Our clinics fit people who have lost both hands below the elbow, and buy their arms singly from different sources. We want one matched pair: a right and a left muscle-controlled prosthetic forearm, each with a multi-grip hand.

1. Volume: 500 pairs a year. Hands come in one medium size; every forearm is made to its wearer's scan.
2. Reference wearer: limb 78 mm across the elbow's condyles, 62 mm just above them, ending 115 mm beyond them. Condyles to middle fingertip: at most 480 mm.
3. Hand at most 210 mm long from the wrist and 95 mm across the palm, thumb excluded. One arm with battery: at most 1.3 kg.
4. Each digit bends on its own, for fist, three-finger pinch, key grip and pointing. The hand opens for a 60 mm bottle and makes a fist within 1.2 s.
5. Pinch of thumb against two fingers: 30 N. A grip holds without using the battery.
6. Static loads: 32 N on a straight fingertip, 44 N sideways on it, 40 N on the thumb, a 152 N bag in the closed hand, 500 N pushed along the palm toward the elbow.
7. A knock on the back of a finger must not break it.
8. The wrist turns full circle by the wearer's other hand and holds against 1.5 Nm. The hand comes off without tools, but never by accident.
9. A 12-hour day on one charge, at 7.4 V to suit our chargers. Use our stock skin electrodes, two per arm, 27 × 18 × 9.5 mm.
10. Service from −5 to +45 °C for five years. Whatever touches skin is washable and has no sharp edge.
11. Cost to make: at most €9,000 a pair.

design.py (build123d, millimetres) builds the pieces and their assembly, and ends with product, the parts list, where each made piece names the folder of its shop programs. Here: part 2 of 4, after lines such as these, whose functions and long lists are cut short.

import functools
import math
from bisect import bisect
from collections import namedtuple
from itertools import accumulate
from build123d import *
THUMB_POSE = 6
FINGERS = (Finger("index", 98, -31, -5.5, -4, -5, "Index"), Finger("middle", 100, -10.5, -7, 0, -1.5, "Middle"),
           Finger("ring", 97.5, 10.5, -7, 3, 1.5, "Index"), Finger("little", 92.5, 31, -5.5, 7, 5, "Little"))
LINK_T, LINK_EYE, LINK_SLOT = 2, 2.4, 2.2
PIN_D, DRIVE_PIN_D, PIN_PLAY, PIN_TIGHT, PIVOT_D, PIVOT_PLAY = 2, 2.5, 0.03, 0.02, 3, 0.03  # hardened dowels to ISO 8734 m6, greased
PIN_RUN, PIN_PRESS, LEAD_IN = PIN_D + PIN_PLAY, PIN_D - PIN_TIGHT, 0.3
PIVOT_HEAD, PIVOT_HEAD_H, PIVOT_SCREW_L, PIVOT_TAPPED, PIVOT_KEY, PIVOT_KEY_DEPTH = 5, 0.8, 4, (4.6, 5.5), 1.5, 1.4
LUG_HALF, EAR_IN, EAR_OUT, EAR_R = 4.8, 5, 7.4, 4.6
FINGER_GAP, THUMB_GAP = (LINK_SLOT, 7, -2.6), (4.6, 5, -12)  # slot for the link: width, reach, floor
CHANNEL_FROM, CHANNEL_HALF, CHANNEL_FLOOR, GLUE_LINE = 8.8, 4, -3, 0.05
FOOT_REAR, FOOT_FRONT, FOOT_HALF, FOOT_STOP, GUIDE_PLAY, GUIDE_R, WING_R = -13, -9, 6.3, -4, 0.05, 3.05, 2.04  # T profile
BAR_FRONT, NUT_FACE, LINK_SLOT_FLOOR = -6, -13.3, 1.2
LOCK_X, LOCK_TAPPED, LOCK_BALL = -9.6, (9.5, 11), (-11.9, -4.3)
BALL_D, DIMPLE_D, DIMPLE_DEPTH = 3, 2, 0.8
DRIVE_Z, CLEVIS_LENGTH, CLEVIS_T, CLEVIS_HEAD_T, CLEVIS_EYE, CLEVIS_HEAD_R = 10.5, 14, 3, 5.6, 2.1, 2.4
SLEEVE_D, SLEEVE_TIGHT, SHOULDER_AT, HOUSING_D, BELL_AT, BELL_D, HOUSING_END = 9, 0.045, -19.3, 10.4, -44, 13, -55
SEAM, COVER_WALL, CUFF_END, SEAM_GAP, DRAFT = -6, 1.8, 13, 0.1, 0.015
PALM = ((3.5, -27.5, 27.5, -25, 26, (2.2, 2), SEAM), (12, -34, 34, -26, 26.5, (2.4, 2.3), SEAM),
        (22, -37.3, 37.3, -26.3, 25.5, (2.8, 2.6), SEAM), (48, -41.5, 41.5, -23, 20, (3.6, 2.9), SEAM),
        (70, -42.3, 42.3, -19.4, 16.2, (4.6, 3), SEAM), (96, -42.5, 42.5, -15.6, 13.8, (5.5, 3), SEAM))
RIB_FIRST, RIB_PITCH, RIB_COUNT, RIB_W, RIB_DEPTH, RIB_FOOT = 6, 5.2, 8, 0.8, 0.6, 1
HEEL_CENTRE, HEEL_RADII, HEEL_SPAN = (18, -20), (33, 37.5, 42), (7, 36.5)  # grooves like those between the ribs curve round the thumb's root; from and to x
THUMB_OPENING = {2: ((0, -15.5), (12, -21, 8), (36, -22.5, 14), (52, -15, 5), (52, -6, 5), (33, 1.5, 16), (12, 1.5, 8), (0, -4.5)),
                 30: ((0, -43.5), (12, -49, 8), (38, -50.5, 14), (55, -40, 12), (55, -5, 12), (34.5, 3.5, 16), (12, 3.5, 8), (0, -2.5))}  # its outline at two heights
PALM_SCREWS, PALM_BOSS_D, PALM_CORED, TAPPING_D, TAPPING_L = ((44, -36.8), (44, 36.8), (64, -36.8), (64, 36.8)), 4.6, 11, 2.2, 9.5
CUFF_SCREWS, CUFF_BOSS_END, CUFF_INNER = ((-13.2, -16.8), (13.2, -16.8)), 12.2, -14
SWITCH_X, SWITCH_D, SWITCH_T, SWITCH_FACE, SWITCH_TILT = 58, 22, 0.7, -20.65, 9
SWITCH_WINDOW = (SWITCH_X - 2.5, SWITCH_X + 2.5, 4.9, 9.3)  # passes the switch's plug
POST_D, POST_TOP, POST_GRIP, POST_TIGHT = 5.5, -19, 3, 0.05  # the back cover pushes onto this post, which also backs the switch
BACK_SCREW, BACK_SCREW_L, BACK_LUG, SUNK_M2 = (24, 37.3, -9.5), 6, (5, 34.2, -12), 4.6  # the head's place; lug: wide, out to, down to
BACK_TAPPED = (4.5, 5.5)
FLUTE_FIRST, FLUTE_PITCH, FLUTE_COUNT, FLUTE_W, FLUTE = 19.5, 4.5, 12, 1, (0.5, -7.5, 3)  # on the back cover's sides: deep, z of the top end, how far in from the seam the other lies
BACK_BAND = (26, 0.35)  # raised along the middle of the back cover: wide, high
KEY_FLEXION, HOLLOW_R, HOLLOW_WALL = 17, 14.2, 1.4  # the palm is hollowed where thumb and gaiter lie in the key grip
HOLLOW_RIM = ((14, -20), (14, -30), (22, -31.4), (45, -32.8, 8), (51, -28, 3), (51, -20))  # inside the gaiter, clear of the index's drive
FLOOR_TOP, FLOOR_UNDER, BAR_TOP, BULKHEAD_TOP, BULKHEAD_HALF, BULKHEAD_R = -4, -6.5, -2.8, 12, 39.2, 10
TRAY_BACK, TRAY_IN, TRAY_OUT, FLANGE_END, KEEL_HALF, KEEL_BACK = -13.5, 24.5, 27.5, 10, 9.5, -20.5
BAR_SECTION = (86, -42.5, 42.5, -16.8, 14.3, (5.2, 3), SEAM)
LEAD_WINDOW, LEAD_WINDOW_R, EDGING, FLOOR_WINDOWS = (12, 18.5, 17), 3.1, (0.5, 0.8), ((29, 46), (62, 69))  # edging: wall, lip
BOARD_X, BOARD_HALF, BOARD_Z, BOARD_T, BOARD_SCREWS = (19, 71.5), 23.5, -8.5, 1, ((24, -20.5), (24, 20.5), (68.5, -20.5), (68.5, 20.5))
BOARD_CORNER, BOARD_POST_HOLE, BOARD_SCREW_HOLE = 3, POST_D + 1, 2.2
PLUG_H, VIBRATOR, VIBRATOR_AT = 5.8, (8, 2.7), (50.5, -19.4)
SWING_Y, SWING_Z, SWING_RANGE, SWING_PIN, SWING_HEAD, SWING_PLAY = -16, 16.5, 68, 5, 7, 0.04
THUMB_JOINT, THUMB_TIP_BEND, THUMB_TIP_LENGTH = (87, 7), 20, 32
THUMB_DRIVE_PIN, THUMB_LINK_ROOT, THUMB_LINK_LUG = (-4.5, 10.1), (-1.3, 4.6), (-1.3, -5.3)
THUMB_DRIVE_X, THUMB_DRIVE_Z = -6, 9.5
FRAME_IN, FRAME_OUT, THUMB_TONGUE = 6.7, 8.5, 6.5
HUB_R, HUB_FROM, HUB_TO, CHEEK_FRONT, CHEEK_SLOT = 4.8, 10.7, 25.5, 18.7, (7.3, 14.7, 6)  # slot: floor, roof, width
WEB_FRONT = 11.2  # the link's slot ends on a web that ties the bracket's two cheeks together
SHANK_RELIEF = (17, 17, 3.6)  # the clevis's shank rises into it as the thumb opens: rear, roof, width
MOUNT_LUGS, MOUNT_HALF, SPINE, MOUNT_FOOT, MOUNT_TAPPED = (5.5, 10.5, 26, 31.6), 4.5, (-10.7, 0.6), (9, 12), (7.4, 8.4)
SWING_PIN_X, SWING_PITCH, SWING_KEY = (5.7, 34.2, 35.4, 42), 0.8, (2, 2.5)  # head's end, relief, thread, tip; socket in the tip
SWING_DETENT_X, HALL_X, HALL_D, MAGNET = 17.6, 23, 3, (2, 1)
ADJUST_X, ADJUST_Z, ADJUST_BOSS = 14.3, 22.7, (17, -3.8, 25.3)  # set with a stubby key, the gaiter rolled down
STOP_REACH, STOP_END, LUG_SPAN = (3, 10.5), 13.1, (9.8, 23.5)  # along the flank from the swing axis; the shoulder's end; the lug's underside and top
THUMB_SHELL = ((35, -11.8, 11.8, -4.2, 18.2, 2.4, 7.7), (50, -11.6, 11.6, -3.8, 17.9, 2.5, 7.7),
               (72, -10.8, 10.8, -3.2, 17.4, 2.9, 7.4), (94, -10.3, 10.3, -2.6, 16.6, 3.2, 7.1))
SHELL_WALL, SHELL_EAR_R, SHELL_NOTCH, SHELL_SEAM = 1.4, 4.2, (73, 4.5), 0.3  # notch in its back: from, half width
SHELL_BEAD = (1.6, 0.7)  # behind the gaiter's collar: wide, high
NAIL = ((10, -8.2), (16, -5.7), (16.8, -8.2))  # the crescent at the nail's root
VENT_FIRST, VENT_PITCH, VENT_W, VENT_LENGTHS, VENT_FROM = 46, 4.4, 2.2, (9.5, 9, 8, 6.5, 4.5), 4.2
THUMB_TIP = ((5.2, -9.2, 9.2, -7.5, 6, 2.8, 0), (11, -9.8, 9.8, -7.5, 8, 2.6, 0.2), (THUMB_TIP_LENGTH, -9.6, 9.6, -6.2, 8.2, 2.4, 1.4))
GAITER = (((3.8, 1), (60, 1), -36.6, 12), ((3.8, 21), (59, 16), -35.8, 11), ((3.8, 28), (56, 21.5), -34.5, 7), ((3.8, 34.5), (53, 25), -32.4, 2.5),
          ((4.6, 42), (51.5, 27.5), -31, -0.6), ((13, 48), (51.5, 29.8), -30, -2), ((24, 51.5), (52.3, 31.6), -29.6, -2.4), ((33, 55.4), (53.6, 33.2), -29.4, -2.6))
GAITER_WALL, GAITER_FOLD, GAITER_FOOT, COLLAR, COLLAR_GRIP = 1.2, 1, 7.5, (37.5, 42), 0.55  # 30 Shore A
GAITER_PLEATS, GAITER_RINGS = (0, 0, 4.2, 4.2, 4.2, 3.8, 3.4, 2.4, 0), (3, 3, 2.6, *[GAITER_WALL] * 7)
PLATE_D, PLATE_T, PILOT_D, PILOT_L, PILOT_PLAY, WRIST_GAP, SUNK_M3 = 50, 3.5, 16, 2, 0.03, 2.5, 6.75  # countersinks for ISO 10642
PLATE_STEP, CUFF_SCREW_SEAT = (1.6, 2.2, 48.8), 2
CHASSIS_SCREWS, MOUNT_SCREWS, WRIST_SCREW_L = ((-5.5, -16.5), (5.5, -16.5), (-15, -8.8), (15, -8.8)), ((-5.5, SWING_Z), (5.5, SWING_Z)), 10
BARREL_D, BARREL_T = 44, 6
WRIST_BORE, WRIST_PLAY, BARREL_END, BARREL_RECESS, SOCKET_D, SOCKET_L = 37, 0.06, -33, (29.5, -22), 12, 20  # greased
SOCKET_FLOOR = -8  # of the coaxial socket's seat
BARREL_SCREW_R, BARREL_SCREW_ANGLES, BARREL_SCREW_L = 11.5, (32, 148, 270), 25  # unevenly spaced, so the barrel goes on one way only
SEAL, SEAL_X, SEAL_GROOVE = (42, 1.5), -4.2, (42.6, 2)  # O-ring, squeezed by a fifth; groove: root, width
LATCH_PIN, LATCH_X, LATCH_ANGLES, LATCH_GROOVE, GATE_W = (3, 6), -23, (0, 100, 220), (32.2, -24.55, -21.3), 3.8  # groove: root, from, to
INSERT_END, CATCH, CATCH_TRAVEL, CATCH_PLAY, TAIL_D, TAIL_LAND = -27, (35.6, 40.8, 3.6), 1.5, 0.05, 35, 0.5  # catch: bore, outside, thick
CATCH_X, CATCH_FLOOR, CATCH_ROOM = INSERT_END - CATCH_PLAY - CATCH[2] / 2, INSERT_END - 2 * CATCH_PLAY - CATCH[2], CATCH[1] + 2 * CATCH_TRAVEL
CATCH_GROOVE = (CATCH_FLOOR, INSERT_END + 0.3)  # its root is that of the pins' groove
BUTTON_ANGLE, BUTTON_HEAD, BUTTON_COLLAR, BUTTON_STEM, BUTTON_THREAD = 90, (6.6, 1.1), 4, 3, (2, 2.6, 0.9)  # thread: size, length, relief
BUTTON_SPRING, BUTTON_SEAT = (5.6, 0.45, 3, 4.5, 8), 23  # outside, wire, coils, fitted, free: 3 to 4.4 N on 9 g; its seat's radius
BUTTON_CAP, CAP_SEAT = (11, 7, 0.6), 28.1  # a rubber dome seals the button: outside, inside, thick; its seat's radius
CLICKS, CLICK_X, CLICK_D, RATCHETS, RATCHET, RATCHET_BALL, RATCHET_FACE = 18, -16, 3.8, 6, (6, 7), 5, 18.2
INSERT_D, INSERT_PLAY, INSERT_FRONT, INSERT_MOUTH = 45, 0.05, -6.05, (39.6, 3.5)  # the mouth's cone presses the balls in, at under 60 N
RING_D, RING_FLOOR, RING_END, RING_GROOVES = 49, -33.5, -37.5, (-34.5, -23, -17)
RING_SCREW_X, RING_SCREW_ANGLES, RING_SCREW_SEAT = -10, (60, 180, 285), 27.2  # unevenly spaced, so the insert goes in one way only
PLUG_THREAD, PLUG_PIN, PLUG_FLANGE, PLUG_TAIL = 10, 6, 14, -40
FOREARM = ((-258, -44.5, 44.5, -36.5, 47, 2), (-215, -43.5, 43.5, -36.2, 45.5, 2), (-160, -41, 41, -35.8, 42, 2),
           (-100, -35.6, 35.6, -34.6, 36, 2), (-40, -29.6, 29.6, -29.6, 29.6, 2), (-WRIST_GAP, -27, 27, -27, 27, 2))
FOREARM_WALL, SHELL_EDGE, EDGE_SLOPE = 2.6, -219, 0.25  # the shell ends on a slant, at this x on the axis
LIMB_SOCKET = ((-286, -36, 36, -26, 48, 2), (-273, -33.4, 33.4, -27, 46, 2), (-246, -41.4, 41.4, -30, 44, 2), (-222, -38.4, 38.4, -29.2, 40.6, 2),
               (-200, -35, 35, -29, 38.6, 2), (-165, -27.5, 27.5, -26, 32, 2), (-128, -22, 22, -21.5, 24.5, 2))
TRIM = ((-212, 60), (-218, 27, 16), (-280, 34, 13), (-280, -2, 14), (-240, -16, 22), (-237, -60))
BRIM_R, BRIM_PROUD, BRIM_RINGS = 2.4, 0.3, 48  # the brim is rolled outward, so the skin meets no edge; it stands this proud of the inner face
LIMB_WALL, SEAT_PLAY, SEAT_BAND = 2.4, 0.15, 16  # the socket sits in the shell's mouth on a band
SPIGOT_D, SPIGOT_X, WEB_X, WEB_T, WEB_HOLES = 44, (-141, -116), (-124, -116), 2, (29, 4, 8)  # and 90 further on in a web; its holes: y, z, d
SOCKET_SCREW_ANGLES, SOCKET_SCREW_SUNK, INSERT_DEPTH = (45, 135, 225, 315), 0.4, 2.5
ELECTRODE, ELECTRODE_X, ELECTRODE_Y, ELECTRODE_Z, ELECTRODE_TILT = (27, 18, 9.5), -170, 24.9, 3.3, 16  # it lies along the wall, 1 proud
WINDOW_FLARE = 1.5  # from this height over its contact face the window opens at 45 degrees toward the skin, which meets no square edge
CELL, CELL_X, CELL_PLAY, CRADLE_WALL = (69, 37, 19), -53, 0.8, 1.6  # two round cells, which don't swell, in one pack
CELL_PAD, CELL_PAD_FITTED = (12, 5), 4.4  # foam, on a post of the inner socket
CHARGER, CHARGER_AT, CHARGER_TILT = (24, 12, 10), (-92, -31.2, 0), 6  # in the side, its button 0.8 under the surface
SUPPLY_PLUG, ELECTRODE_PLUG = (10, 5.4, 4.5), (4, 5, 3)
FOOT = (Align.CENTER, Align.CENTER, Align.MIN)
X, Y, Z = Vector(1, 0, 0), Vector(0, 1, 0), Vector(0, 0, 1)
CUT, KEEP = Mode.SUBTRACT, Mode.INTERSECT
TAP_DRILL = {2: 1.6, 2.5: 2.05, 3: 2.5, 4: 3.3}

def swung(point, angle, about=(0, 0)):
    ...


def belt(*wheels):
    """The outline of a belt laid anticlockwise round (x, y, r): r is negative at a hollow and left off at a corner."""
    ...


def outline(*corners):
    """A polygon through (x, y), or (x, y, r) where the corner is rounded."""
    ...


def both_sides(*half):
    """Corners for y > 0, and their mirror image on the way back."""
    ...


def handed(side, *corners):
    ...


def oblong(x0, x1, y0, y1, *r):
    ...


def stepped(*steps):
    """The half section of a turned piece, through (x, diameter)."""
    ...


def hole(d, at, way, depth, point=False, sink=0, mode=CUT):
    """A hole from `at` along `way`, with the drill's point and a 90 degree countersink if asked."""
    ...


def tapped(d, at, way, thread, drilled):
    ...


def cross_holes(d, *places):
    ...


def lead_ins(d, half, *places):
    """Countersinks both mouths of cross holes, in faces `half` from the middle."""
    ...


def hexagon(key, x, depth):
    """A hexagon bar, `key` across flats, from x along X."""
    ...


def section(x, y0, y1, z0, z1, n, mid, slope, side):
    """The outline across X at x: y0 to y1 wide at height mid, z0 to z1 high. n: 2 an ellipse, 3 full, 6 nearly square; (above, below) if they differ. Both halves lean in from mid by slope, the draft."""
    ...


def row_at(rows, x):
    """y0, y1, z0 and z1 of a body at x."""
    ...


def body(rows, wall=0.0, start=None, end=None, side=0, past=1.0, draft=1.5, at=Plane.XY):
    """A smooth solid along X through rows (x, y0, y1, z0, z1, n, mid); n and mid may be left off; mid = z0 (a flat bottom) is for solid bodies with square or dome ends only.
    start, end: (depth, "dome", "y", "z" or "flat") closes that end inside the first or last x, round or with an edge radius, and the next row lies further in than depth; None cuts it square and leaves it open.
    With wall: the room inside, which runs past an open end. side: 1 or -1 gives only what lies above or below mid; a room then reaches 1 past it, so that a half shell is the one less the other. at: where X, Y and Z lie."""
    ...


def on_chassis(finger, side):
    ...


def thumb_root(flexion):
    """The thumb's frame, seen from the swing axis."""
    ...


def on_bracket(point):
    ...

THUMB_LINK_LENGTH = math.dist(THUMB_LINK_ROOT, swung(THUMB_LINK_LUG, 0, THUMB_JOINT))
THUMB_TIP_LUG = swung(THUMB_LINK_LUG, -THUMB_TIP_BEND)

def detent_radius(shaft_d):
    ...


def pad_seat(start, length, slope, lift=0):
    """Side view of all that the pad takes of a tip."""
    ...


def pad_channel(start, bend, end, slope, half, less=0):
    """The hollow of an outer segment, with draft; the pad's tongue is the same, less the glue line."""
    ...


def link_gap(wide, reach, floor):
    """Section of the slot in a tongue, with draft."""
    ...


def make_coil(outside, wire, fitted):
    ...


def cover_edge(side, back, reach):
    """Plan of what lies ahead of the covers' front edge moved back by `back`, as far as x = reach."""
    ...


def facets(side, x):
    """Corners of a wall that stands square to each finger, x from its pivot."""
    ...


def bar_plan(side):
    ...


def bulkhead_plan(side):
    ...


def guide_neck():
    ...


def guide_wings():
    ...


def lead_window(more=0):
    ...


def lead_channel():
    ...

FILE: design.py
def make_chassis(side):
    (a, _), _, (b, _), _ = PALM_SCREWS
    with BuildPart() as bar:
        extrude(Face(section(*BAR_SECTION, 0, 0)), 20, both=True)
        extrude(Plane.XY.offset(BAR_TOP) * bar_plan(side), -20, mode=KEEP)
    with BuildPart() as bulkhead:
        extrude(Plane.YZ.offset(65) * outline((-BULKHEAD_HALF, FLOOR_UNDER), (BULKHEAD_HALF, FLOOR_UNDER), (BULKHEAD_HALF, BULKHEAD_TOP, BULKHEAD_R), (-BULKHEAD_HALF, BULKHEAD_TOP, BULKHEAD_R)), 30)
        extrude(bulkhead_plan(side), 20, both=True, mode=KEEP)
    with BuildPart() as chassis:
        floor = both_sides((PLATE_T, 20), (FLANGE_END + 2, 22), (22, TRAY_OUT + 1, 6), (a - 6, TRAY_OUT + 1.5, 5), (a - 3, 38.9, 2.5), (a + 3, 38.9, 2.5), (a + 5, TRAY_OUT + 1.5, 3.5),
                           (b - 6, TRAY_OUT + 1.5, 3.5), (b - 4, BULKHEAD_HALF, 3), (88, BULKHEAD_HALF))
        extrude(Plane.XY.offset(FLOOR_UNDER) * outline(*floor), FLOOR_TOP - FLOOR_UNDER)
        tray = both_sides((PLATE_T, 19.5), (FLANGE_END + 2, 21.5), (22, TRAY_OUT, 6), (71, TRAY_OUT, 8), (88, TRAY_OUT + 7))
        extrude(Plane.XY.offset(FLOOR_UNDER) * outline(*tray), TRAY_BACK - FLOOR_UNDER)
        (x, _, z), (wide, reach, low), root = BACK_SCREW, BACK_LUG, TRAY_OUT + 1.7
        lugs = both_sides((x - 9, TRAY_OUT - 5), (x - wide / 2, root, 3.2), (x - wide / 2, reach), (x + wide / 2, reach), (x + wide / 2, root, 3.2), (x + 12, TRAY_OUT - 1))
        extrude(Plane.XY.offset(low) * outline(*lugs), FLOOR_TOP - low)
        extrude(outline(*facets(side, NUT_FACE), (110, side * 48), (110, -side * 48)), 30, both=True, mode=CUT)
        well = both_sides((FLANGE_END + 1, 17.5, 3.2), (21.5, TRAY_IN, 6), (BOARD_X[1] + 2, TRAY_IN, 3.2))
        extrude(Plane.XY.offset(BOARD_Z) * outline(*well), -20, mode=CUT)
        (rear, y), (front, _) = BOARD_SCREWS[1::2]
        ledges = both_sides((FLANGE_END + 1, y - 3, 3.2), (rear + 3.5, y - 3, 2.5), (rear + 3.5, TRAY_IN, 3.2), (front - 3.5, TRAY_IN, 3.2), (front - 3.5, y - 3, 2.5), (BOARD_X[1] + 2, y - 3, 3.2))
        extrude(Plane.XY.offset(FLOOR_UNDER) * outline(*ledges), BOARD_Z - FLOOR_UNDER, mode=CUT)
        extrude(Plane.XY.offset(TRAY_BACK) * oblong(PLATE_T, FLANGE_END + 1, -KEEL_HALF, KEEL_HALF), KEEL_BACK - TRAY_BACK)
        hole(POST_D, (SWITCH_X, 0, FLOOR_UNDER), -Z, FLOOR_UNDER - POST_TOP, mode=Mode.ADD)
        add(bulkhead.part)
        add(bar.part)
        extrude(lead_window(), 20, both=True, mode=CUT)
        extrude(lead_channel(), -15, mode=CUT)
        for way in (1, -1):
            tapped(2, (x, way * reach, z), -way * Y, *BACK_TAPPED)
        for x0, x1 in FLOOR_WINDOWS:
            for way in (1, -1):
                extrude(oblong(x0, x1, *sorted((way * 3, way * (23.5 if x1 < SWITCH_X else 15))), 3.1), 20, both=True, mode=CUT)
        for finger in FINGERS:
            at = Plane(on_chassis(finger, side))
            extrude(at * guide_neck(), 20, both=True, mode=CUT)
            extrude(at.offset(FOOT_STOP) * guide_wings(), 25, mode=CUT)
            hole(SLEEVE_D, at.from_local_coords((SHOULDER_AT, 0, DRIVE_Z)), at.x_dir, NUT_FACE - SHOULDER_AT + 0.2, sink=SLEEVE_D + 0.6)
            hole(DIMPLE_D, at.from_local_coords((FOOT_REAR - GUIDE_PLAY, 0, LOCK_BALL[1])), -at.x_dir, DIMPLE_DEPTH, point=True)
        for y, z in CHASSIS_SCREWS:
            hole(3, (PLATE_T, y, z), X, FLANGE_END + 2 - PLATE_T)
        for x, y in BOARD_SCREWS:
            hole(2, (x, y, BOARD_Z), Z, FLOOR_TOP - BOARD_Z)
        for x, y in PALM_SCREWS:
            hole(2.4, (x, y, FLOOR_UNDER), Z, FLOOR_TOP - FLOOR_UNDER)
    return chassis.part


def make_right_chassis():
    return make_chassis(1)


def make_left_chassis():
    return make_chassis(-1)


@functools.cache
def palm(wall=0.0, side=0):
    return body(PALM, wall, side=side, draft=2.2)


def boss(at, way, d, height):
    """A moulded boss with one degree of draft, from its free end."""
    way = Vector(way)
    revolve(Plane(at, way, way.cross(Y)) * stepped((0, 0), (0, d), (height, d + height * 0.035), (height, 0)), Axis(at, way))


def thumb_hollow(side, more=0.0):
    """The room that the thumb and its gaiter take in the key grip."""
    thumb = Pos(0, side * SWING_Y, SWING_Z) * Rot(side * SWING_RANGE, 0, 0) * thumb_root(KEY_FLEXION)
    return Solid.make_cylinder(HOLLOW_R + more, THUMB_JOINT[0], Plane(thumb * Pos(0, 0, THUMB_SHELL[0][6]) * Rot(0, 90, 0)))


def make_palm_cover(side):
    with BuildPart() as ribs:
        for k in reversed(range(RIB_COUNT)):
            back = RIB_FIRST + k * RIB_PITCH
            extrude(Plane.XY.offset(RIB_FOOT) * cover_edge(side, back + RIB_W, 110), 30, dir=(-DRAFT, 0, 1))
            extrude(Plane.XY.offset(RIB_FOOT - 1) * cover_edge(side, back, 120), 32, dir=(DRAFT, 0, 1), mode=CUT)
        add(palm(RIB_DEPTH, 1), mode=CUT)
    with BuildPart() as heel:
        centre, flare = Vector(*handed(side, HEEL_CENTRE)[0]), RIB_W / 2 + 15 * DRAFT
        for r in HEEL_RADII:
            groove = outline((r - RIB_W / 2, 15), (r + RIB_W / 2, 15), (r + flare, 30), (r - flare, 30))
            revolve(Pos(centre) * (Plane.XZ * groove), Axis(centre, Z))
        extrude(Plane.XY.offset(10) * oblong(*HEEL_SPAN, *sorted((0, side * 40))), 25, taper=-1, mode=KEEP)
        add(palm(RIB_DEPTH, 1), mode=CUT)
    with BuildPart() as bosses:
        for x, y in PALM_SCREWS:
            boss((x, y, FLOOR_TOP), Z, PALM_BOSS_D, 25)
            extrude(Plane.XZ.offset(-y) * outline((x - 0.6, FLOOR_TOP), (x + 0.6, FLOOR_TOP), (x + 0.9, 16), (x - 0.9, 16)), -0.2 * y)
        add(palm(COVER_WALL / 2, 1), mode=KEEP)
    with BuildPart() as cover:
        add(palm(0, 1))
        add(palm(COVER_WALL, 1).cut(thumb_hollow(side, HOLLOW_WALL)), mode=CUT)
        add(bosses.part)
        add(thumb_hollow(side), mode=CUT)
        extrude(Plane.XY.offset(6) * outline(*handed(side, *HOLLOW_RIM)), 12, taper=-2, mode=CUT)
        extrude(Plane.XY.offset(SEAM - 1) * cover_edge(side, SEAM_GAP, 110), 40, dir=(-DRAFT, 0, 1), mode=CUT)
        extrude(Plane.XY.offset(SEAM - 1) * oblong(0, PLATE_T + 0.01, -40, 40), 40, dir=(DRAFT, 0, 1), mode=CUT)
        add(ribs.part, mode=CUT)
        add(heel.part, mode=CUT)
        loft([Plane.XY.offset(z) * outline(*handed(side, *corners)) for z, corners in THUMB_OPENING.items()], ruled=True, mode=CUT)
        for x, y in PALM_SCREWS:
            revolve(Plane((x, y, FLOOR_TOP), Z, X) * stepped((0, 0), (0, 0.83 * TAPPING_D), (PALM_CORED, 0.73 * TAPPING_D), (PALM_CORED, 0)), Axis((x, y, 0), Z), mode=CUT)
    return cover.part


def make_right_palm_cover():
    return make_palm_cover(1)


def make_left_palm_cover():
    return make_palm_cover(-1)


SWITCH_PLACE = Pos(SWITCH_X, 0, SWITCH_FACE) * Rot(0, 180 - SWITCH_TILT, 0)


def back_moulding(side):
    x, (wide, reach, _), mouth = BACK_SCREW[0], BACK_LUG, POST_TOP + POST_GRIP
    with BuildPart() as pads:
        for way in (1, -1):
            extrude(Plane.XY.offset(SEAM - 0.6) * oblong(x - wide / 2, x + wide / 2, *sorted((way * (reach + 0.1), way * 40))), 14, dir=-Z, taper=-1)
        add(palm(COVER_WALL / 2, -1), mode=KEEP)
    with BuildPart() as flutes:
        deep, top, inward = FLUTE
        for middle in (FLUTE_FIRST + k * FLUTE_PITCH for k in range(FLUTE_COUNT)):
            end = row_at(PALM, middle)[1] - inward
            for way in (1, -1) if abs(middle - x) > SUNK_M2 / 2 else ():  # the screw takes the place of one
                extrude(Plane.XY.offset(top) * oblong(middle - FLUTE_W / 2, middle + FLUTE_W / 2, *sorted((way * end, way * 45))), 14, dir=-Z, taper=-0.6)
        add(palm(deep, -1), mode=CUT)
    with BuildPart() as band:
        add(palm(-BACK_BAND[1], -1))
        extrude(Plane.XY.offset(SEAM - 8) * oblong(0, 110, -BACK_BAND[0] / 2, BACK_BAND[0] / 2), 15, dir=-Z, taper=2, mode=KEEP)
    with BuildPart() as cover:
        add(palm(0, -1))
        add(band.part)
        add(palm(COVER_WALL, -1), mode=CUT)
        extrude(Plane.XY.offset(SEAM + 1) * oblong(-5, CUFF_END + SEAM_GAP, -50, 50), 40, dir=(DRAFT, 0, -1), mode=CUT)
        extrude(Plane.XY.offset(SEAM + 1) * cover_edge(side, SEAM_GAP, 110), 40, dir=(-DRAFT, 0, -1), mode=CUT)
        add(pads.part)
        boss((SWITCH_X, 0, mouth), -Z, POST_D + 2.2, mouth - SWITCH_FACE)
        hole(POST_D - POST_TIGHT, (SWITCH_X, 0, mouth), -Z, POST_GRIP, sink=POST_D + 2 * LEAD_IN)
        with BuildSketch(Plane(SWITCH_PLACE)):
            Circle(SWITCH_D / 2 + 0.2)
        extrude(amount=3, taper=-12, mode=CUT)
        extrude(Plane.XY.offset(mouth) * oblong(*SWITCH_WINDOW, 1), -10, mode=CUT)
        add(flutes.part, mode=CUT)
    return cover.part


def make_back_cover(side):
    with BuildPart() as cover:
        add(back_moulding(side))
        for way in (1, -1):
            hole(2.2, Vector(*handed(way, BACK_SCREW)) + way * Y, -way * Y, 5, sink=SUNK_M2 + 2)
    return cover.part


def make_right_back_cover():
    return make_back_cover(1)


def make_left_back_cover():
    return make_back_cover(-1)


def make_cuff():
    with BuildPart() as inside:
        wall = both_sides((-40, KEEL_HALF + 0.5), (CUFF_INNER, KEEL_HALF + 0.5), (CUFF_INNER, 40), (-40, 40))
        for half in (wall[:4], wall[4:]):
            extrude(Plane.YZ.offset(PLATE_T) * outline(*((y, z) for z, y in half)), COVER_WALL)
        for y, z in CUFF_SCREWS:
            boss((CUFF_BOSS_END, y, z), -X, PALM_BOSS_D - 0.2, CUFF_BOSS_END - PLATE_T)
        add(palm(COVER_WALL / 2, -1), mode=KEEP)
    with BuildPart() as cuff:
        add(palm(0, -1))
        add(palm(COVER_WALL, -1), mode=CUT)
        extrude(oblong(CUFF_END, 110, -50, 50), 40, both=True, mode=CUT)
        add(inside.part)
        for y, z in CUFF_SCREWS:
            hole(0.8 * TAPPING_D, (PLATE_T, y, z), X, CUFF_BOSS_END - PLATE_T)
    return cuff.part


def make_control_board():
    """The bare board, X as in the hand; its parts face the back cover."""
    with BuildPart() as board:
        extrude(oblong(*BOARD_X, -BOARD_HALF, BOARD_HALF, BOARD_CORNER), BOARD_T)
        hole(BOARD_POST_HOLE, (SWITCH_X, 0, 0), Z, BOARD_T)
        for x, y in BOARD_SCREWS:
            hole(BOARD_SCREW_HOLE, (x, y, 0), Z, BOARD_T)
    return board.part


def make_lead_plug(poles):
    """A Pico-Clasp socket with its lead's plug in it, and the latch that keys it."""
    with BuildPart() as plug:
        Box(3.6, poles + 2.6, PLUG_H - 1.1, align=FOOT)
        Box(2.4, poles + 1, PLUG_H, align=FOOT)
        with Locations((-2.2, 0, 0)):
            Box(2, poles / 2, PLUG_H - 0.4, align=FOOT)
    return plug.part


def make_vibrator():
    with BuildPart() as vibrator:
        Cylinder(VIBRATOR[0] / 2, VIBRATOR[1], align=FOOT)
    return vibrator.part


def make_switch():
    with BuildPart() as switch:
        Cylinder(SWITCH_D / 2, SWITCH_T, align=FOOT)
        with Locations((0, 0, SWITCH_T)):
            Cone(SWITCH_D / 2 - 3, SWITCH_D / 2 - 4.5, 0.4, align=FOOT)
    return switch.part


# ---------------------------------------------------------------- thumb
STOP_FACE = [swung((-HUB_R, reach), SWING_RANGE, (SWING_Y, SWING_Z)) for reach in STOP_REACH]  # y and z of the shoulder's inner and outer edge
SWING_BALL_Y = SWING_Y + detent_radius(2 * HUB_R)


def make_thumb_mount(side):
    rear, rear_in, front_in, front = MOUNT_LUGS
    low, high, ((inner, _), (tip, _)) = SWING_Z - MOUNT_HALF - 0.6, SWING_Z + MOUNT_HALF, STOP_FACE
    (boss_end, boss_side, boss_top), relief, (keel, crown) = ADJUST_BOSS, SPINE[0] + 1.5, LUG_SPAN
    heel = ((rear + 2.5, tip, 2), (rear, inner, 4))  # clear of the gaiter
    with BuildPart() as mount:
        plan = ((PLATE_T, MOUNT_FOOT[0]), (MOUNT_FOOT[1], MOUNT_FOOT[0]), (MOUNT_FOOT[1], SPINE[1], 2.2), (front, SPINE[1], 2), (front, SWING_Y - MOUNT_HALF),
                (front_in, SWING_Y - MOUNT_HALF), (front_in, relief, 2.05), (front_in - 3.2, relief, 2.05), (front_in - 5.4, SPINE[0]),
                (rear_in + 5.2, SPINE[0]), (rear_in + 3.2, relief, 2.05), (rear_in, relief, 2.05), (rear_in, inner, 2.05), (STOP_END, inner), (STOP_END, tip, 1), *heel,
                (rear, SPINE[0] - 1, 2.05), (PLATE_T, SPINE[0] + 1))
        extrude(Plane.XY.offset(low) * outline(*handed(side, *plan)), high - low)
        extrude(Plane.XY.offset(keel) * outline(*handed(side, (rear_in, boss_side), (rear_in, tip), *heel, (rear, boss_side))), crown - keel, dir=Z)
        extrude(Plane.XY.offset(high) * outline(*handed(side, (boss_end, boss_side), (boss_end, relief), (rear_in, relief, 2.05), (rear_in, SWING_Y), (rear, SWING_Y), (rear, boss_side))), crown - high, dir=Z)
        extrude(Plane.XY.offset(crown) * oblong(rear_in + 1.2, boss_end, *sorted((side * relief, side * boss_side))), boss_top - crown)
        swept = [swung(corner, SWING_RANGE, (SWING_Y, SWING_Z)) for corner in ((-HUB_R, 0), (HUB_R, 0), (HUB_R, 15), (-HUB_R, 15))]
        extrude(Plane.YZ.offset(rear_in) * outline(*((side * y, z) for y, z in swept)), STOP_END + 1 - rear_in, dir=X, mode=CUT)
        corners = ((SWING_Y, crown + 1), (SWING_Y, crown), (tip, crown, 6), (tip, low + 1), (inner - 3, keel), (inner - 3, keel - 1), (tip - 1, keel - 1), (tip - 1, crown + 1))
        extrude(Plane.YZ * outline(*((side * c[0], *c[1:]) for c in corners)), STOP_END + 1, dir=X, mode=CUT)
        hole(SWING_PIN, (front, side * SWING_Y, SWING_Z), -X, 40)
        hole(SWING_HEAD, (PLATE_T, side * SWING_Y, SWING_Z), X, rear_in + 1 - PLATE_T)
        for y, z in MOUNT_SCREWS:
            tapped(3, (PLATE_T, y, z), X, *MOUNT_TAPPED) if side * y < 0 else hole(3, (PLATE_T, y, z), X, MOUNT_FOOT[1] - PLATE_T)
        hole(TAP_DRILL[4], (SWING_DETENT_X, side * SPINE[1], SWING_Z), -side * Y, 12)
        hole(4, (SWING_DETENT_X, side * SPINE[1], SWING_Z), -side * Y, 7)
        hole(HALL_D + 0.1, (HALL_X, side * SPINE[1], SWING_Z), -side * Y, 12)
        hole(3, (ADJUST_X, side * SPINE[1], ADJUST_Z), -side * Y, 12)
    return mount.part


def make_right_thumb_mount():
    return make_thumb_mount(1)


def make_left_thumb_mount():
    return make_thumb_mount(-1)


def make_thumb_bracket():
    """Origin on the swing axis; it serves both hands."""
    root, (floor, roof, wide), (relief_rear, relief_roof, relief_wide) = on_bracket((0, 0)), CHEEK_SLOT, SHANK_RELIEF
    with BuildPart() as bracket:
        side = outline((HUB_FROM, -HUB_R), (HUB_TO, -HUB_R), (HUB_TO, HUB_R), (CHEEK_FRONT, HUB_R, 2.2), (CHEEK_FRONT, root[1] + 4.2, 4.1), (root[0] - 4.2, root[1] + 4.2, 4.1),
                       (root[0] - 4.2, HUB_R + 10), (HUB_FROM, HUB_R + 7.5, 2.2))
        extrude(Plane.XZ * side, HUB_R, both=True)
        extrude(Plane.YZ * belt((0, 0, HUB_R), (HUB_R, 40), (-HUB_R, 40)), 40, mode=KEEP)
        extrude(Plane.YZ * oblong(-wide / 2, wide / 2, floor, roof, 1.1), 40, mode=CUT)
        extrude(Plane.YZ.offset(WEB_FRONT) * oblong(-LINK_SLOT / 2, LINK_SLOT / 2, roof - 1, 40), 40, mode=CUT)
        extrude(Plane.YZ.offset(relief_rear) * oblong(-relief_wide / 2, relief_wide / 2, roof - 3, relief_roof, 1.1), 40, mode=CUT)
        hole(SWING_PIN, (0, 0, 0), X, 40)
        cross_holes(PIVOT_D + 0.02, root)
        cross_holes(PIN_PRESS, on_bracket(THUMB_LINK_ROOT))
        lead_ins(PIN_PRESS, HUB_R, on_bracket(THUMB_LINK_ROOT))
        cross_holes(DRIVE_PIN_D + PIN_PLAY, on_bracket(THUMB_DRIVE_PIN))
        for way in (1, -1):
            for angle in (0, -SWING_RANGE):
                y, z = swung((1, 0), angle)
                hole(DIMPLE_D, (SWING_DETENT_X, way * y * HUB_R, z * HUB_R), (0, -way * y, -z), DIMPLE_DEPTH, point=True)
            hole(MAGNET[0] + 0.05, (HALL_X, way * HUB_R, 0), -way * Y, MAGNET[1] + 0.2)
    return bracket.part


def make_swing_pin():
    """Its head runs in the mount's rear lug and bears on the hub."""
    (rear, relief, start, tip), (key, deep) = SWING_PIN_X, SWING_KEY
    head, shank, root = SWING_HEAD - SWING_PLAY, SWING_PIN - SWING_PLAY, SWING_PIN - 1.1
    with BuildPart() as pin:
        revolve(stepped((rear, 0), (rear, head), (HUB_FROM - 0.2, head), (HUB_FROM, head - 0.4), (HUB_FROM, shank), (relief, shank), (relief, root), (start, root),
                        (start, SWING_PIN), (tip - 0.55, SWING_PIN), (tip, root), (tip, 0)), Axis.X)
        hole(key, (tip, 0, 0), -X, deep + 0.8, point=True)
        add(hexagon(key, tip, -deep), mode=CUT)
    return pin.part


def make_thumb_frame():
    face, back = THUMB_DRIVE_X - NUT_FACE, THUMB_DRIVE_X - SHOULDER_AT
    with BuildPart() as frame:
        side = belt((0, 0, EAR_R), (30, -21, -25), (*THUMB_JOINT, EAR_R - 0.6), (30, 42.6, -30), (back - 2, THUMB_DRIVE_Z + 3, 3), (face + 1.5, THUMB_DRIVE_Z + 4, 2))
        extrude(Plane.XZ * side, FRAME_OUT, both=True)
        extrude(oblong(-10, face, -EAR_IN, EAR_IN, 2.1), 30, both=True, mode=CUT)
        extrude(oblong(back, 100, -FRAME_IN, FRAME_IN, 2.1), 30, both=True, mode=CUT)
        extrude(Plane.XY.offset(THUMB_DRIVE_Z - 6) * oblong(0, 20, -EAR_IN, EAR_IN), -15, mode=CUT)
        hole(SLEEVE_D, (back, 0, THUMB_DRIVE_Z), -X, back - face + 1.5, sink=SLEEVE_D + 0.6)
        cross_holes(PIVOT_D, (0, 0), THUMB_JOINT)
    return frame.part


def make_thumb_link():
    end = THUMB_LINK_LENGTH
    with BuildPart() as link:
        extrude(belt((0, 0, LINK_EYE - 0.3), (8.8, -2.7, -4.7), (78, -8.8, -8), (end, 0, LINK_EYE - 0.3), (8.8, -1.2, 6.1)), LINK_T)
        for x in (0, end):
            hole(PIN_RUN, (x, 0, 0), Z, LINK_T)
    return link.part


@functools.cache
def shell_room():
    """The room in the thumb's shell: flat, with draft, where it is bedded on the frame."""
    with BuildPart() as room:
        add(body(THUMB_SHELL, SHELL_WALL, draft=1))
        extrude(outline(*both_sides((30, FRAME_OUT + 0.65), (THUMB_JOINT[0] + 8, FRAME_OUT + 0.02))), 30, both=True, mode=KEEP)
    return room.part

def shell_outside():
    x, z = THUMB_JOINT
    with BuildPart() as shell:
        add(body(THUMB_SHELL, draft=1))
        (rear, y0, y1, z0, z1, *form), (wide, high), (notch, half) = THUMB_SHELL[0], SHELL_BEAD, SHELL_NOTCH
        extrude(Face(section(rear, y0 - high, y1 + high, z0 - high, z1 + high, *form, DRAFT, 0)), wide, dir=X)
        extrude(belt((notch + half, 0, half), (x + 10, 0, half)), -5, mode=CUT)
        seam = [Plane.YZ.offset(at) * Pos(0, row_at(THUMB_SHELL, at)[2] + SHELL_SEAM) * outline((0, 0), (-1, -1), (1, -1)) for at in (COLLAR[1], notch + 1)]
        loft(seam, mode=CUT)
        end = outline((x - 6, -8), (x - 5, z - SHELL_EAR_R - 0.1, 1.5), (x + SHELL_EAR_R, z - SHELL_EAR_R, SHELL_EAR_R - 0.4), (x + SHELL_EAR_R, z + SHELL_EAR_R, SHELL_EAR_R - 0.4),
                      (x - 4.5, z + SHELL_EAR_R + 1, 3), (x - 8, 24), (x + 15, 24), (x + 15, -8))
        extrude(Plane.XZ * end, 15, both=True, taper=-0.8, mode=CUT)
        cross_holes(PIVOT_HEAD + 0.4, THUMB_JOINT)
        for k, length in enumerate(VENT_LENGTHS):
            at, top = VENT_FIRST + k * VENT_PITCH, -1 + 0.25 * k
            vent = belt((at - 0.1 * length, top + length - VENT_W, VENT_W / 2), (at, top, VENT_W / 2))
            for way in (1, -1):
                extrude(Plane.XZ.offset(way * VENT_FROM) * vent, 10, dir=-way * Y, taper=-1, mode=CUT)
    return shell.part


def make_thumb_shell():
    with BuildPart() as shell:
        add(shell_outside())
        add(shell_room(), mode=CUT)
    return shell.part


@functools.cache
def thumb_skin():
    return body(THUMB_TIP, end=(14, "dome"), draft=0)


def thumb_seat():
    return Plane.XZ * pad_seat(10, THUMB_TIP_LENGTH, 0.05, 2.4)


def thumb_channel(less=0):
    return pad_channel(10, 15, THUMB_TIP_LENGTH - 8, 0.2, 5.6, less)


def thumb_tip_casting():
    with BuildPart() as tip:
        add(thumb_skin())
        extrude(Plane.XZ * belt((0, 0, EAR_R - 0.4), (*THUMB_TIP_LUG, 2.7), (7.5, -5), (7.5, 3.6)), THUMB_TONGUE, both=True)
        extrude(thumb_seat(), 12, both=True, mode=CUT)
        extrude(Plane.XZ * outline(*NAIL), 12, both=True, mode=CUT)
        add(thumb_channel(), mode=CUT)
        extrude(link_gap(*THUMB_GAP), -15, mode=CUT)
    return tip.part


def make_thumb_tip():
    with BuildPart() as tip:
        add(thumb_tip_casting())
        cross_holes(PIVOT_D + 0.02, (0, 0))
        cross_holes(PIN_PRESS, THUMB_TIP_LUG)
        lead_ins(PIN_PRESS, THUMB_TONGUE, THUMB_TIP_LUG)
    return tip.part


def make_thumb_pad():
    with BuildPart() as pad:
        extrude(thumb_seat(), 12, both=True)
        add(thumb_channel(GLUE_LINE))
        add(thumb_skin(), mode=KEEP)
    return pad.part


@functools.cache
def gaiter_body(less):
    """The right gaiter with its folds, as a solid; `less` is taken off all round."""
    thumb = Plane(Pos(0, SWING_Y, SWING_Z) * thumb_root(THUMB_POSE))
    _, y0, y1, z0, z1, _, _ = THUMB_SHELL[0]
    flat = lambda x, z: tuple(thumb.from_local_coords((x, 0, z)))[::2]
    proud = GAITER_WALL - COLLAR_GRIP
    collar = [(flat(x, z0 - proud), flat(x, z1 + proud), SWING_Y + y0 - proud, SWING_Y + y1 + proud) for x in (COLLAR[0], COLLAR[1] + 2)]
    given = [(*heel, *web, a, b, less * (wide / GAITER_WALL - 1)) for (heel, web, a, b), wide in zip((*GAITER, *collar), GAITER_RINGS)]

    def ring(hx, hz, wx, wz, a, b, thicker, fold=0.0, pleat=0.0):
        a, b, wx = a - fold, b + (pleat or -thicker), wx - thicker * (hz < 26)
        way, long, half = Vector(wx - hx, 0, wz - hz).normalized(), math.dist((hx, hz), (wx, wz)) / 2 - less, (b - a) / 2 - less
        at = Plane(((hx + wx) / 2, (a + b) / 2, (hz + wz) / 2), way.cross(Y), way)
        fullness = THUMB_SHELL[0][5] + 0.3 * (hz < 48)  # the heel is squarer where it covers the mount
        return at * section(0, -half, half, -long - fold * (hz > 38), long + fold / 3, (fullness, fullness + 0.7 * (hz < 26)), 0, 0, 0)

    rings = [ring(*given[0])]
    for k, (a, b) in enumerate(zip(given, given[1:])):
        rings += [ring(*((u + v) / 2 for u, v in zip(a, b)), GAITER_FOLD * (0 < k < len(GAITER)), GAITER_PLEATS[k]), ring(*b)]
    # The outside creases between the pleats and the inside under their crests, which keeps the flanks thick
    crests = [2 * k + 1 for k, pleat in enumerate(GAITER_PLEATS) if pleat and less]
    creases = sorted(crests + [k for k in range(0, len(rings), 2) if not (k - 1 in crests and k + 1 in crests)])
    folds = [Solid.make_loft(rings[a:b + 1]) for a, b in zip(creases, creases[1:])]
    skin = [face for fold in folds for face in fold.faces() if not face.is_planar]
    return Solid(Shell([*skin, Face(rings[0]), Face(rings[-1])])).fix()


def make_right_gaiter():
    thumb = Plane(Pos(0, SWING_Y, SWING_Z) * thumb_root(THUMB_POSE))
    with BuildPart() as notch:
        extrude(Plane.XY.offset(SWING_Z - 6) * oblong(0, 7, SWING_Y - 13, SWING_Y + 12), 30)
        hole(PLATE_D - 0.6, (-1, 0, 0), X, 10)
    with BuildPart() as gaiter:
        add(gaiter_body(0))
        add(gaiter_body(GAITER_WALL), mode=CUT)
        extrude(thumb * oblong(COLLAR[1], 80, -20, 20), 22, both=True, mode=CUT)
        add(palm().cut(notch.part, thumb_hollow(1)), mode=CUT)
        extrude(Plane.XY.offset(GAITER_FOOT) * oblong(0, 80, -50, 50), -10, mode=CUT)
    return gaiter.part


def make_left_gaiter():
    with BuildPart() as gaiter:
        add(make_right_gaiter())
        mirror(about=Plane.XZ, mode=Mode.REPLACE)
    return gaiter.part


def make_hall_switch():
    with BuildPart() as sensor:
        Cylinder(HALL_D / 2, 8, align=FOOT)
    return sensor.part


# ---------------------------------------------------------------- wrist
WRIST_SCREWS = CHASSIS_SCREWS + MOUNT_SCREWS
RATCHET_R = (math.sqrt(WRIST_BORE**2 - CLICK_D**2) - math.sqrt(RATCHET_BALL**2 - CLICK_D**2)) / 2 - 0.02  # a seated ball's centre
RATCHET_DEPTH = WRIST_BORE / 2 - RATCHET_FACE + RATCHET[1]
RATCHET_ANGLES, CLICK_ANGLES = [k * 360 / RATCHETS for k in range(RATCHETS)], [(k + 0.5) * 360 / CLICKS for k in range(CLICKS)]


def radial(angle):
    return Vector(0, *swung((0, 1), angle))


BUTTON_WAY = radial(BUTTON_ANGLE)


def on_button(radius):
    return CATCH_X * X + BUTTON_WAY * radius


def make_wrist_plate():
    start, end, step = PLATE_STEP
    with BuildPart() as plate:
        revolve(stepped((0, PILOT_D + 0.6), (0, PLATE_D - 0.6), (0.3, PLATE_D), (start, PLATE_D), (end, step), (PLATE_T, step), (PLATE_T, PILOT_D), (0.3, PILOT_D)), Axis.X)
        for y, z in WRIST_SCREWS:
            hole(3.2, (0, y, z), X, PLATE_T, sink=SUNK_M3)
        for angle in BARREL_SCREW_ANGLES:
            hole(3, radial(angle) * BARREL_SCREW_R, X, PLATE_T)
        for y, z in CUFF_SCREWS:
            hole(2.4, (0, y, z), X, PLATE_T)
            hole(4.5, (0, y, z), X, CUFF_SCREW_SEAT)
    return plate.part


def latch_gate(angle):
    """A gate in the barrel's rim, seen along X."""
    return Rot(0, 0, angle) * oblong(-GATE_W / 2, GATE_W / 2, LATCH_GROOVE[0] / 2 + 0.05, BARREL_D / 2, 1.05)


def barrel_tail():
    """Steps from the journal's end to the cone that leads the catch in."""
    shaft, front = WRIST_BORE - WRIST_PLAY, CATCH_GROOVE[1]
    return (front + 0.6, shaft), (front, shaft - 1.2), (front, TAIL_D), (CATCH_FLOOR - TAIL_LAND, TAIL_D), (BARREL_END, LATCH_GROOVE[0] - 0.2)


def make_wrist_barrel():
    pilot, shaft, (recess, floor) = PILOT_D - PILOT_PLAY, WRIST_BORE - WRIST_PLAY, BARREL_RECESS
    with BuildPart() as barrel:
        revolve(stepped((PILOT_L, SOCKET_D - 2), (PILOT_L, pilot - 0.8), (PILOT_L - 0.4, pilot), (0, pilot), (0, BARREL_D), (0.3 - BARREL_T, BARREL_D), (-BARREL_T, BARREL_D - 0.6),
                        (-BARREL_T, shaft), *barrel_tail(), (BARREL_END, recess), (floor, recess), (floor, SOCKET_D + 0.8),
                        (floor + 0.4, SOCKET_D + 0.05), (SOCKET_FLOOR, SOCKET_D + 0.05), (SOCKET_FLOOR, SOCKET_D - 2)), Axis.X)
        root, wide = SEAL_GROOVE
        revolve(oblong(SEAL_X - wide / 2, SEAL_X + wide / 2, root / 2, BARREL_D), Axis.X, mode=CUT)
        for start, end in (LATCH_GROOVE[1:], CATCH_GROOVE):
            revolve(oblong(start, end, LATCH_GROOVE[0] / 2, BARREL_D), Axis.X, mode=CUT)
        for angle in LATCH_ANGLES:
            extrude(Plane.YZ.offset(BARREL_END) * latch_gate(angle), LATCH_X - BARREL_END, mode=CUT)
        for angle in BARREL_SCREW_ANGLES:
            hole(3.2, floor * X + radial(angle) * BARREL_SCREW_R, X, -floor)
        for angle in RATCHET_ANGLES:
            hole(RATCHET[0], CLICK_X * X + radial(angle) * WRIST_BORE / 2, -radial(angle), RATCHET_DEPTH, point=True)
    return barrel.part


def make_ratchet_case():
    """The case of a spring plunger, its mouth up at z = 0; its spring is left out."""
    d, length = RATCHET
    with BuildPart() as case:
        revolve(Plane.ZX * stepped((-length, 0), (-length, d - 0.6), (0.6 - length, d + 0.04), (0, d + 0.04), (0, 0)), Axis.Z)
        hole(RATCHET_BALL + 0.06, (0, 0, 0), -Z, length - 0.6)
    return case.part


def make_coupling_insert():
    d, (mouth, cone) = INSERT_D - INSERT_PLAY, INSERT_MOUTH
    with BuildPart() as insert:
        revolve(stepped((INSERT_FRONT, mouth), (INSERT_FRONT, d), (INSERT_END + 0.2, d), (INSERT_END, d - 0.4), (INSERT_END, WRIST_BORE), (INSERT_FRONT - cone, WRIST_BORE)), Axis.X)
        for size, x, angles in ((CLICK_D, CLICK_X, CLICK_ANGLES), (3, RING_SCREW_X, RING_SCREW_ANGLES), (LATCH_PIN[0] - PIN_TIGHT, LATCH_X, LATCH_ANGLES)):
            for angle in angles:
                hole(size, x * X + radial(angle) * 23, -radial(angle), 6)
    return insert.part


def make_lamination_ring():
    grooves = [step for x in RING_GROOVES for step in ((x - 1, RING_D), (x - 1, RING_D - 1), (x + 1, RING_D - 1), (x + 1, RING_D))]
    with BuildPart() as ring:
        revolve(stepped((RING_END, PLUG_THREAD), (RING_END, RING_D - 1), (RING_END + 0.5, RING_D), *grooves, (-WRIST_GAP, RING_D), (-WRIST_GAP, INSERT_D + 1), (-WRIST_GAP - 1, INSERT_D),
                        (INSERT_END, INSERT_D), (INSERT_END, CATCH_ROOM), (CATCH_FLOOR, CATCH_ROOM), (CATCH_FLOOR, TAIL_D + 1), (RING_FLOOR, TAIL_D + 1), (RING_FLOOR, PLUG_THREAD)), Axis.X)
        for angle in RING_SCREW_ANGLES:
            hole(3.4, RING_SCREW_X * X + radial(angle) * 25, -radial(angle), 4)
        hole(BUTTON_SPRING[0] + 0.4, on_button(BUTTON_SEAT), BUTTON_WAY, 3)
        hole(BUTTON_STEM + 0.1, on_button(BUTTON_SEAT), -BUTTON_WAY, 3)
    return ring.part


def make_catch_ring():
    """About its own middle; the button screws in along Z."""
    (bore, outside, thick), half = CATCH, CATCH[2] / 2
    with BuildPart() as ring:
        revolve(stepped((half, bore), (half, outside), (-half, outside), (-half, bore)), Axis.X)
        hole(BUTTON_THREAD[0], (0, 0, outside / 2), -Z, thick)
    return ring.part


def button_steps():
    """X is the distance from the wrist's axis. The stem seats on the catch, and the collar stops the stroke on the spring's seat."""
    (head, high), (d, long, relief) = BUTTON_HEAD, BUTTON_THREAD
    foot, collar, under, root = CATCH_ROOM / 2, BUTTON_SEAT + CATCH_TRAVEL, BUTTON_SEAT + BUTTON_SPRING[3], d - 0.5
    return ((foot - long, root), (foot - long + 0.25, d), (foot - relief, d), (foot - relief, root), (foot, root), (foot, BUTTON_STEM), (collar, BUTTON_STEM),
            (collar, BUTTON_COLLAR), (under, BUTTON_COLLAR), (under, head), (under + high - 0.3, head), (under + high, head - 0.6))


def make_release_button():
    steps = button_steps()
    (tip, _), (top, _) = steps[0], steps[-1]
    with BuildPart() as button:
        revolve(stepped((tip, 0), *steps, (top, 0)), Axis.X)
        hole(PIVOT_KEY, (top, 0, 0), -X, PIVOT_KEY_DEPTH + 0.8, point=True)
        add(hexagon(PIVOT_KEY, top, -PIVOT_KEY_DEPTH), mode=CUT)
    return button.part


def make_button_spring():
    return make_coil(*BUTTON_SPRING[:2], BUTTON_SPRING[3])


def make_button_cap():
    """Its rim's underside at z = 0."""
    (outside, inside, thick), rise = BUTTON_CAP, BUTTON_SEAT + BUTTON_SPRING[3] + BUTTON_HEAD[1] - CAP_SEAT + GLUE_LINE
    with BuildPart() as cap:
        revolve(Plane.ZX * stepped((0, inside + 0.6), (0, outside), (thick, outside), (thick, inside + 1.6), (rise + thick, inside), (rise + thick, 0), (rise, 0), (rise, inside - 0.4)), Axis.Z)
    return cap.part


def make_coax_plug():
    with BuildPart() as plug:
        revolve(stepped((PLUG_TAIL, 0), (PLUG_TAIL, PLUG_THREAD - 2), (RING_END, PLUG_THREAD - 2), (RING_END, PLUG_THREAD), (RING_FLOOR, PLUG_THREAD), (RING_FLOOR, PLUG_FLANGE), (RING_FLOOR + 1.5, PLUG_FLANGE),
                        (RING_FLOOR + 1.5, PLUG_PIN), (SOCKET_FLOOR - 5, PLUG_PIN), (SOCKET_FLOOR - 4, PLUG_PIN - 2), (SOCKET_FLOOR - 4, 0)), Axis.X)
    return plug.part


def make_coax_socket():
    with BuildPart() as socket:
        hole(SOCKET_D, (SOCKET_FLOOR - SOCKET_L, 0, 0), X, SOCKET_L, mode=Mode.ADD)
        hole(PLUG_PIN + 0.05, (SOCKET_FLOOR - SOCKET_L, 0, 0), X, SOCKET_L - 3, sink=PLUG_PIN + 1)
    return socket.part


# ---------------------------------------------------------------- forearm
@functools.cache
def forearm(wall=0.0):
    return body(FOREARM, wall, draft=0)


@functools.cache
def limb(wall=0.0):
    return body(LIMB_SOCKET, wall, end=(22, "dome"), draft=0)


def along_edge(start, end):
    """Side view of a strip that runs with the shell's slanted edge."""
    return Plane.XZ * outline(*((SHELL_EDGE + EDGE_SLOPE * z + x, z) for x, z in ((start, -60), (end, -60), (end, 60), (start, 60))))


def socket_screw(angle):
    """The seat of a screw's head over the middle of the band, Z outward."""
    way = radial(angle)
    _, half, low, high = row_at(FOREARM, SHELL_EDGE)
    x = SHELL_EDGE + SEAT_BAND / 2 + EDGE_SLOPE * (high + low + (high - low) * way.Z) / 2
    _, half, low, high = row_at(FOREARM, x)
    deep = (high - low) / 2
    return Plane((x, half * way.Y, low + deep + deep * way.Z), X, (0, way.Y / half, way.Z / deep)).offset(-SOCKET_SCREW_SUNK)


def electrode_seat(way):
    """An electrode's contact face, Z outward."""
    return Plane(Pos(ELECTRODE_X, way * ELECTRODE_Y, ELECTRODE_Z) * Rot(0, 0, -way * ELECTRODE_TILT) * Rot(-way * 90, 0, 0))


CHARGER_PLACE = Pos(*CHARGER_AT) * Rot(0, 0, CHARGER_TILT) * Rot(-90, 0, 0)  # its flange's seat, Z inward


def charger_outline(more):
    r, x = CHARGER[1] / 2 + more, (CHARGER[0] - CHARGER[1]) / 2
    return belt((-x, 0, r), (x, 0, r))


def cell_outline(x, more):
    r, z = CELL[2] / 2 + more, (CELL[1] - CELL[2]) / 2
    return Plane.YZ.offset(x) * belt((0, -z, r), (0, z, r))


def make_forearm_shell():
    front, cradle, charger, (mouth, web) = CELL_X + CRADLE_WALL, 18 - CELL[0], Plane(CHARGER_PLACE), WEB_X
    with BuildPart() as inside:
        extrude(Plane.YZ.offset(-WRIST_GAP) * oblong(-40, 40, -40, 40), RING_END + WRIST_GAP - 2.5)
        extrude(cell_outline(front, CELL_PLAY + CRADLE_WALL), cradle)
        for rib in (oblong(-0.8, 0.8, -45, 45), oblong(0, 45, -0.8, 0.8)):
            extrude(Plane.YZ.offset(front) * rib, cradle)
        extrude(Plane.YZ.offset(front) * oblong(-15, 0, -8, 8), cradle, mode=CUT)  # the pack's lead slides in along this slot
        extrude(charger.offset(2.5) * charger_outline(5), -10)
        extrude(Plane.YZ.offset(web) * oblong(-45, 45, -45, 45), -WEB_T)
        hole(SPIGOT_D + 2 * LIMB_WALL, (mouth, 0, 0), X, web - mouth, mode=Mode.ADD)
        add(forearm(FOREARM_WALL / 2), mode=KEEP)
    with BuildPart() as shell:
        add(forearm())
        add(forearm(FOREARM_WALL), mode=CUT)
        add(inside.part)
        hole(RING_D + 0.2, (0, 0, 0), -X, -RING_END)
        hole(RING_D - 6, (0, 0, 0), -X, 3 - RING_END)
        hole(SPIGOT_D + 2 * SEAT_PLAY, (mouth, 0, 0), X, web - mouth, sink=SPIGOT_D + 2)
        y, z, d = WEB_HOLES
        for way in (1, -1):
            hole(d, (mouth, way * y, z), X, web - mouth)
        extrude(cell_outline(CELL_X, CELL_PLAY), cradle, mode=CUT)
        extrude(cell_outline(front, -2.5), cradle, mode=CUT)
        extrude(charger.offset(4) * charger_outline(0.2), -10, mode=CUT)
        extrude(charger * charger_outline(3.2), -10, mode=CUT)
        extrude(along_edge(-80, 0), 60, both=True, mode=CUT)
        for angle in RING_SCREW_ANGLES:
            hole(3.4, RING_SCREW_X * X + radial(angle) * RING_SCREW_SEAT, -radial(angle), 4, sink=SUNK_M3)
        hole(BUTTON_CAP[1], on_button(CAP_SEAT), -BUTTON_WAY, 5)
        hole(BUTTON_CAP[0] + 0.4, on_button(CAP_SEAT), BUTTON_WAY, 3)
        for seat in map(socket_screw, SOCKET_SCREW_ANGLES):
            hole(3.4, seat.origin, -seat.z_dir, 5)
            hole(6.2, seat.origin, seat.z_dir, 3)
    return shell.part


def trim():
    """What is cut away for the elbow."""
    return extrude(Plane.XZ * outline(*TRIM, (-300, -60), (-300, 60)), 60, both=True, mode=Mode.PRIVATE)


@functools.cache
def brim():
    """The roll that covers the trimmed edge: two mirrored lofts through circles."""
    depth = LIMB_WALL / 4
    half = limb(LIMB_WALL - depth).cut(trim()).split(Plane.XZ, Keep.BOTTOM)
    walls = half.faces().filter_by(GeomType.BSPLINE)
    edge = Wire([e for e in Shell(walls).edges() if sum(e in wall.edges() for wall in walls) == 1 and e.center().Y > 1 and e.center().X < SPIGOT_X[0]])
    points = [edge @ (k / BRIM_RINGS) for k in range(BRIM_RINGS + 1)]
    normals = [min(walls, key=lambda wall: wall.distance_to(p)).normal_at(p) for p in points]
    centres = [p + n * (BRIM_R - BRIM_PROUD - depth) for p, n in zip(points, normals)]
    for k in (0, -1):
        centres[k].Y = 0
    ways = [Y, *(b - a for a, b in zip(centres, centres[2:])), -Y]
    ring = Wire([Edge.make_circle(BRIM_R, start_angle=start, end_angle=start + 120) for start in (60, 180, 300)])
    rings = [Plane(c, -n.project_to_plane(Plane(c, z_dir=way)), way) * ring for c, n, way in zip(centres, normals, ways)]
    skin = Solid.make_loft(rings).faces().filter_by(GeomType.BSPLINE)
    return Solid(Shell([*skin, *(face.mirror(Plane.XZ) for face in skin)])).fix()


def make_inner_socket():
    long, wide, thick = ELECTRODE
    window = lambda more, r: oblong(-long / 2 - more, long / 2 + more, -wide / 2 - more, wide / 2 + more, r)
    (root, tip), bore = SPIGOT_X, SPIGOT_D - 2 * LIMB_WALL
    with BuildPart() as band:
        add(forearm(FOREARM_WALL + SEAT_PLAY))
        extrude(along_edge(-1, SEAT_BAND), 60, both=True, mode=KEEP)
    with BuildPart() as socket:
        add(limb())
        add(band.part)
        revolve(stepped((root - 8, bore), (root, SPIGOT_D), (tip - 1, SPIGOT_D), (tip, SPIGOT_D - 2), (tip, bore)), Axis.X)
        hole(CELL_PAD[0], (CELL_X - CELL[0] - CELL_PAD_FITTED, 0, 0), -X, 8, mode=Mode.ADD)
        for seat in map(electrode_seat, (1, -1)):
            extrude(seat * window(2.2, 4), thick - ELECTRODE_PLUG[2] - 1)
        add(limb(LIMB_WALL), mode=CUT)
        add(trim(), mode=CUT)
        add(brim())
        for seat in map(electrode_seat, (1, -1)):
            extrude(seat.offset(2.5) * window(0.2, 2), 12, mode=CUT)
            extrude(seat * window(-1.3, 2), 5, both=True, mode=CUT)
            loft([seat.offset(WINDOW_FLARE - more) * window(more - 1.3, more + 2) for more in (-1, 5)], ruled=True, mode=CUT)
        for seat in map(socket_screw, SOCKET_SCREW_ANGLES):
            hole(4, seat.origin, -seat.z_dir, INSERT_DEPTH + 4)
    return socket.part


def make_electrode():
    """Its contact face at z = 0."""
    long, wide, thick = ELECTRODE
    with BuildPart() as electrode:
        extrude(oblong(1.5 - long / 2, long / 2 - 1.5, 1.5 - wide / 2, wide / 2 - 1.5, 2), 2.5)
        fillet(electrode.edges().group_by(Axis.Z)[0], 1)
        extrude(Plane.XY.offset(2.5) * oblong(-long / 2, long / 2, -wide / 2, wide / 2, 2), thick - 2.5)
        with GridLocations(8.5, 1, 3, 1):
            Box(4, 11, 0.8)
    return electrode.part


def make_battery():
    with BuildPart() as battery:
        extrude(cell_outline(CELL_X, 0), -CELL[0])
    return battery.part


def make_keyed_plug(long, wide, high):
    """A plug in its socket, its lead toward +X; one bevelled edge keys it."""
    with BuildPart() as plug:
        extrude(Plane.YZ * outline((-wide / 2, 0), (wide / 2, 0), (wide / 2, high - 1), (wide / 2 - 1, high), (-wide / 2, high)), long)
    return plug.part


def make_cell_pad():
    with BuildPart() as pad:
        Cylinder(CELL_PAD[0] / 2, CELL_PAD[1], align=FOOT)
    return pad.part


def make_charger():
    with BuildPart() as charger:
        extrude(charger_outline(0), CHARGER[2])
        extrude(charger_outline(3), -1.8)
        hole(8, (6, 0, 0), -Z, 2.8, mode=Mode.ADD)
        hole(5.6, (-6, 0, -2), Z, 9)
    return charger.part


# ---------------------------------------------------------------- standard parts
def make_screw(d, length, head, key, socket_depth):
    """A screw whose shank points to -Z; head: its (z, diameter) steps from the shank up."""
    with BuildPart() as screw:
        revolve(Plane.ZX * stepped((-length, 0), (-length, 0.77 * d), (0.12 * d - length, d), *head, (head[-1][0], 0)), Axis.Z)
        with BuildSketch(Plane.XY.offset(head[-1][0])):
            RegularPolygon(key / 2, 6, major_radius=False)
        extrude(amount=-socket_depth, mode=CUT)
    return screw.part


def make_set_screw(d, length):
    return make_screw(d, length, ((0, d),), {3: 1.5, 4: 2}[d], 0.39 * length)


def make_sunk_screw(d, length):
    return make_screw(d, length, ((-0.62 * d, d), (0, 2.24 * d)), {2: 1.3, 3: 2}[d], 0.44 * d)
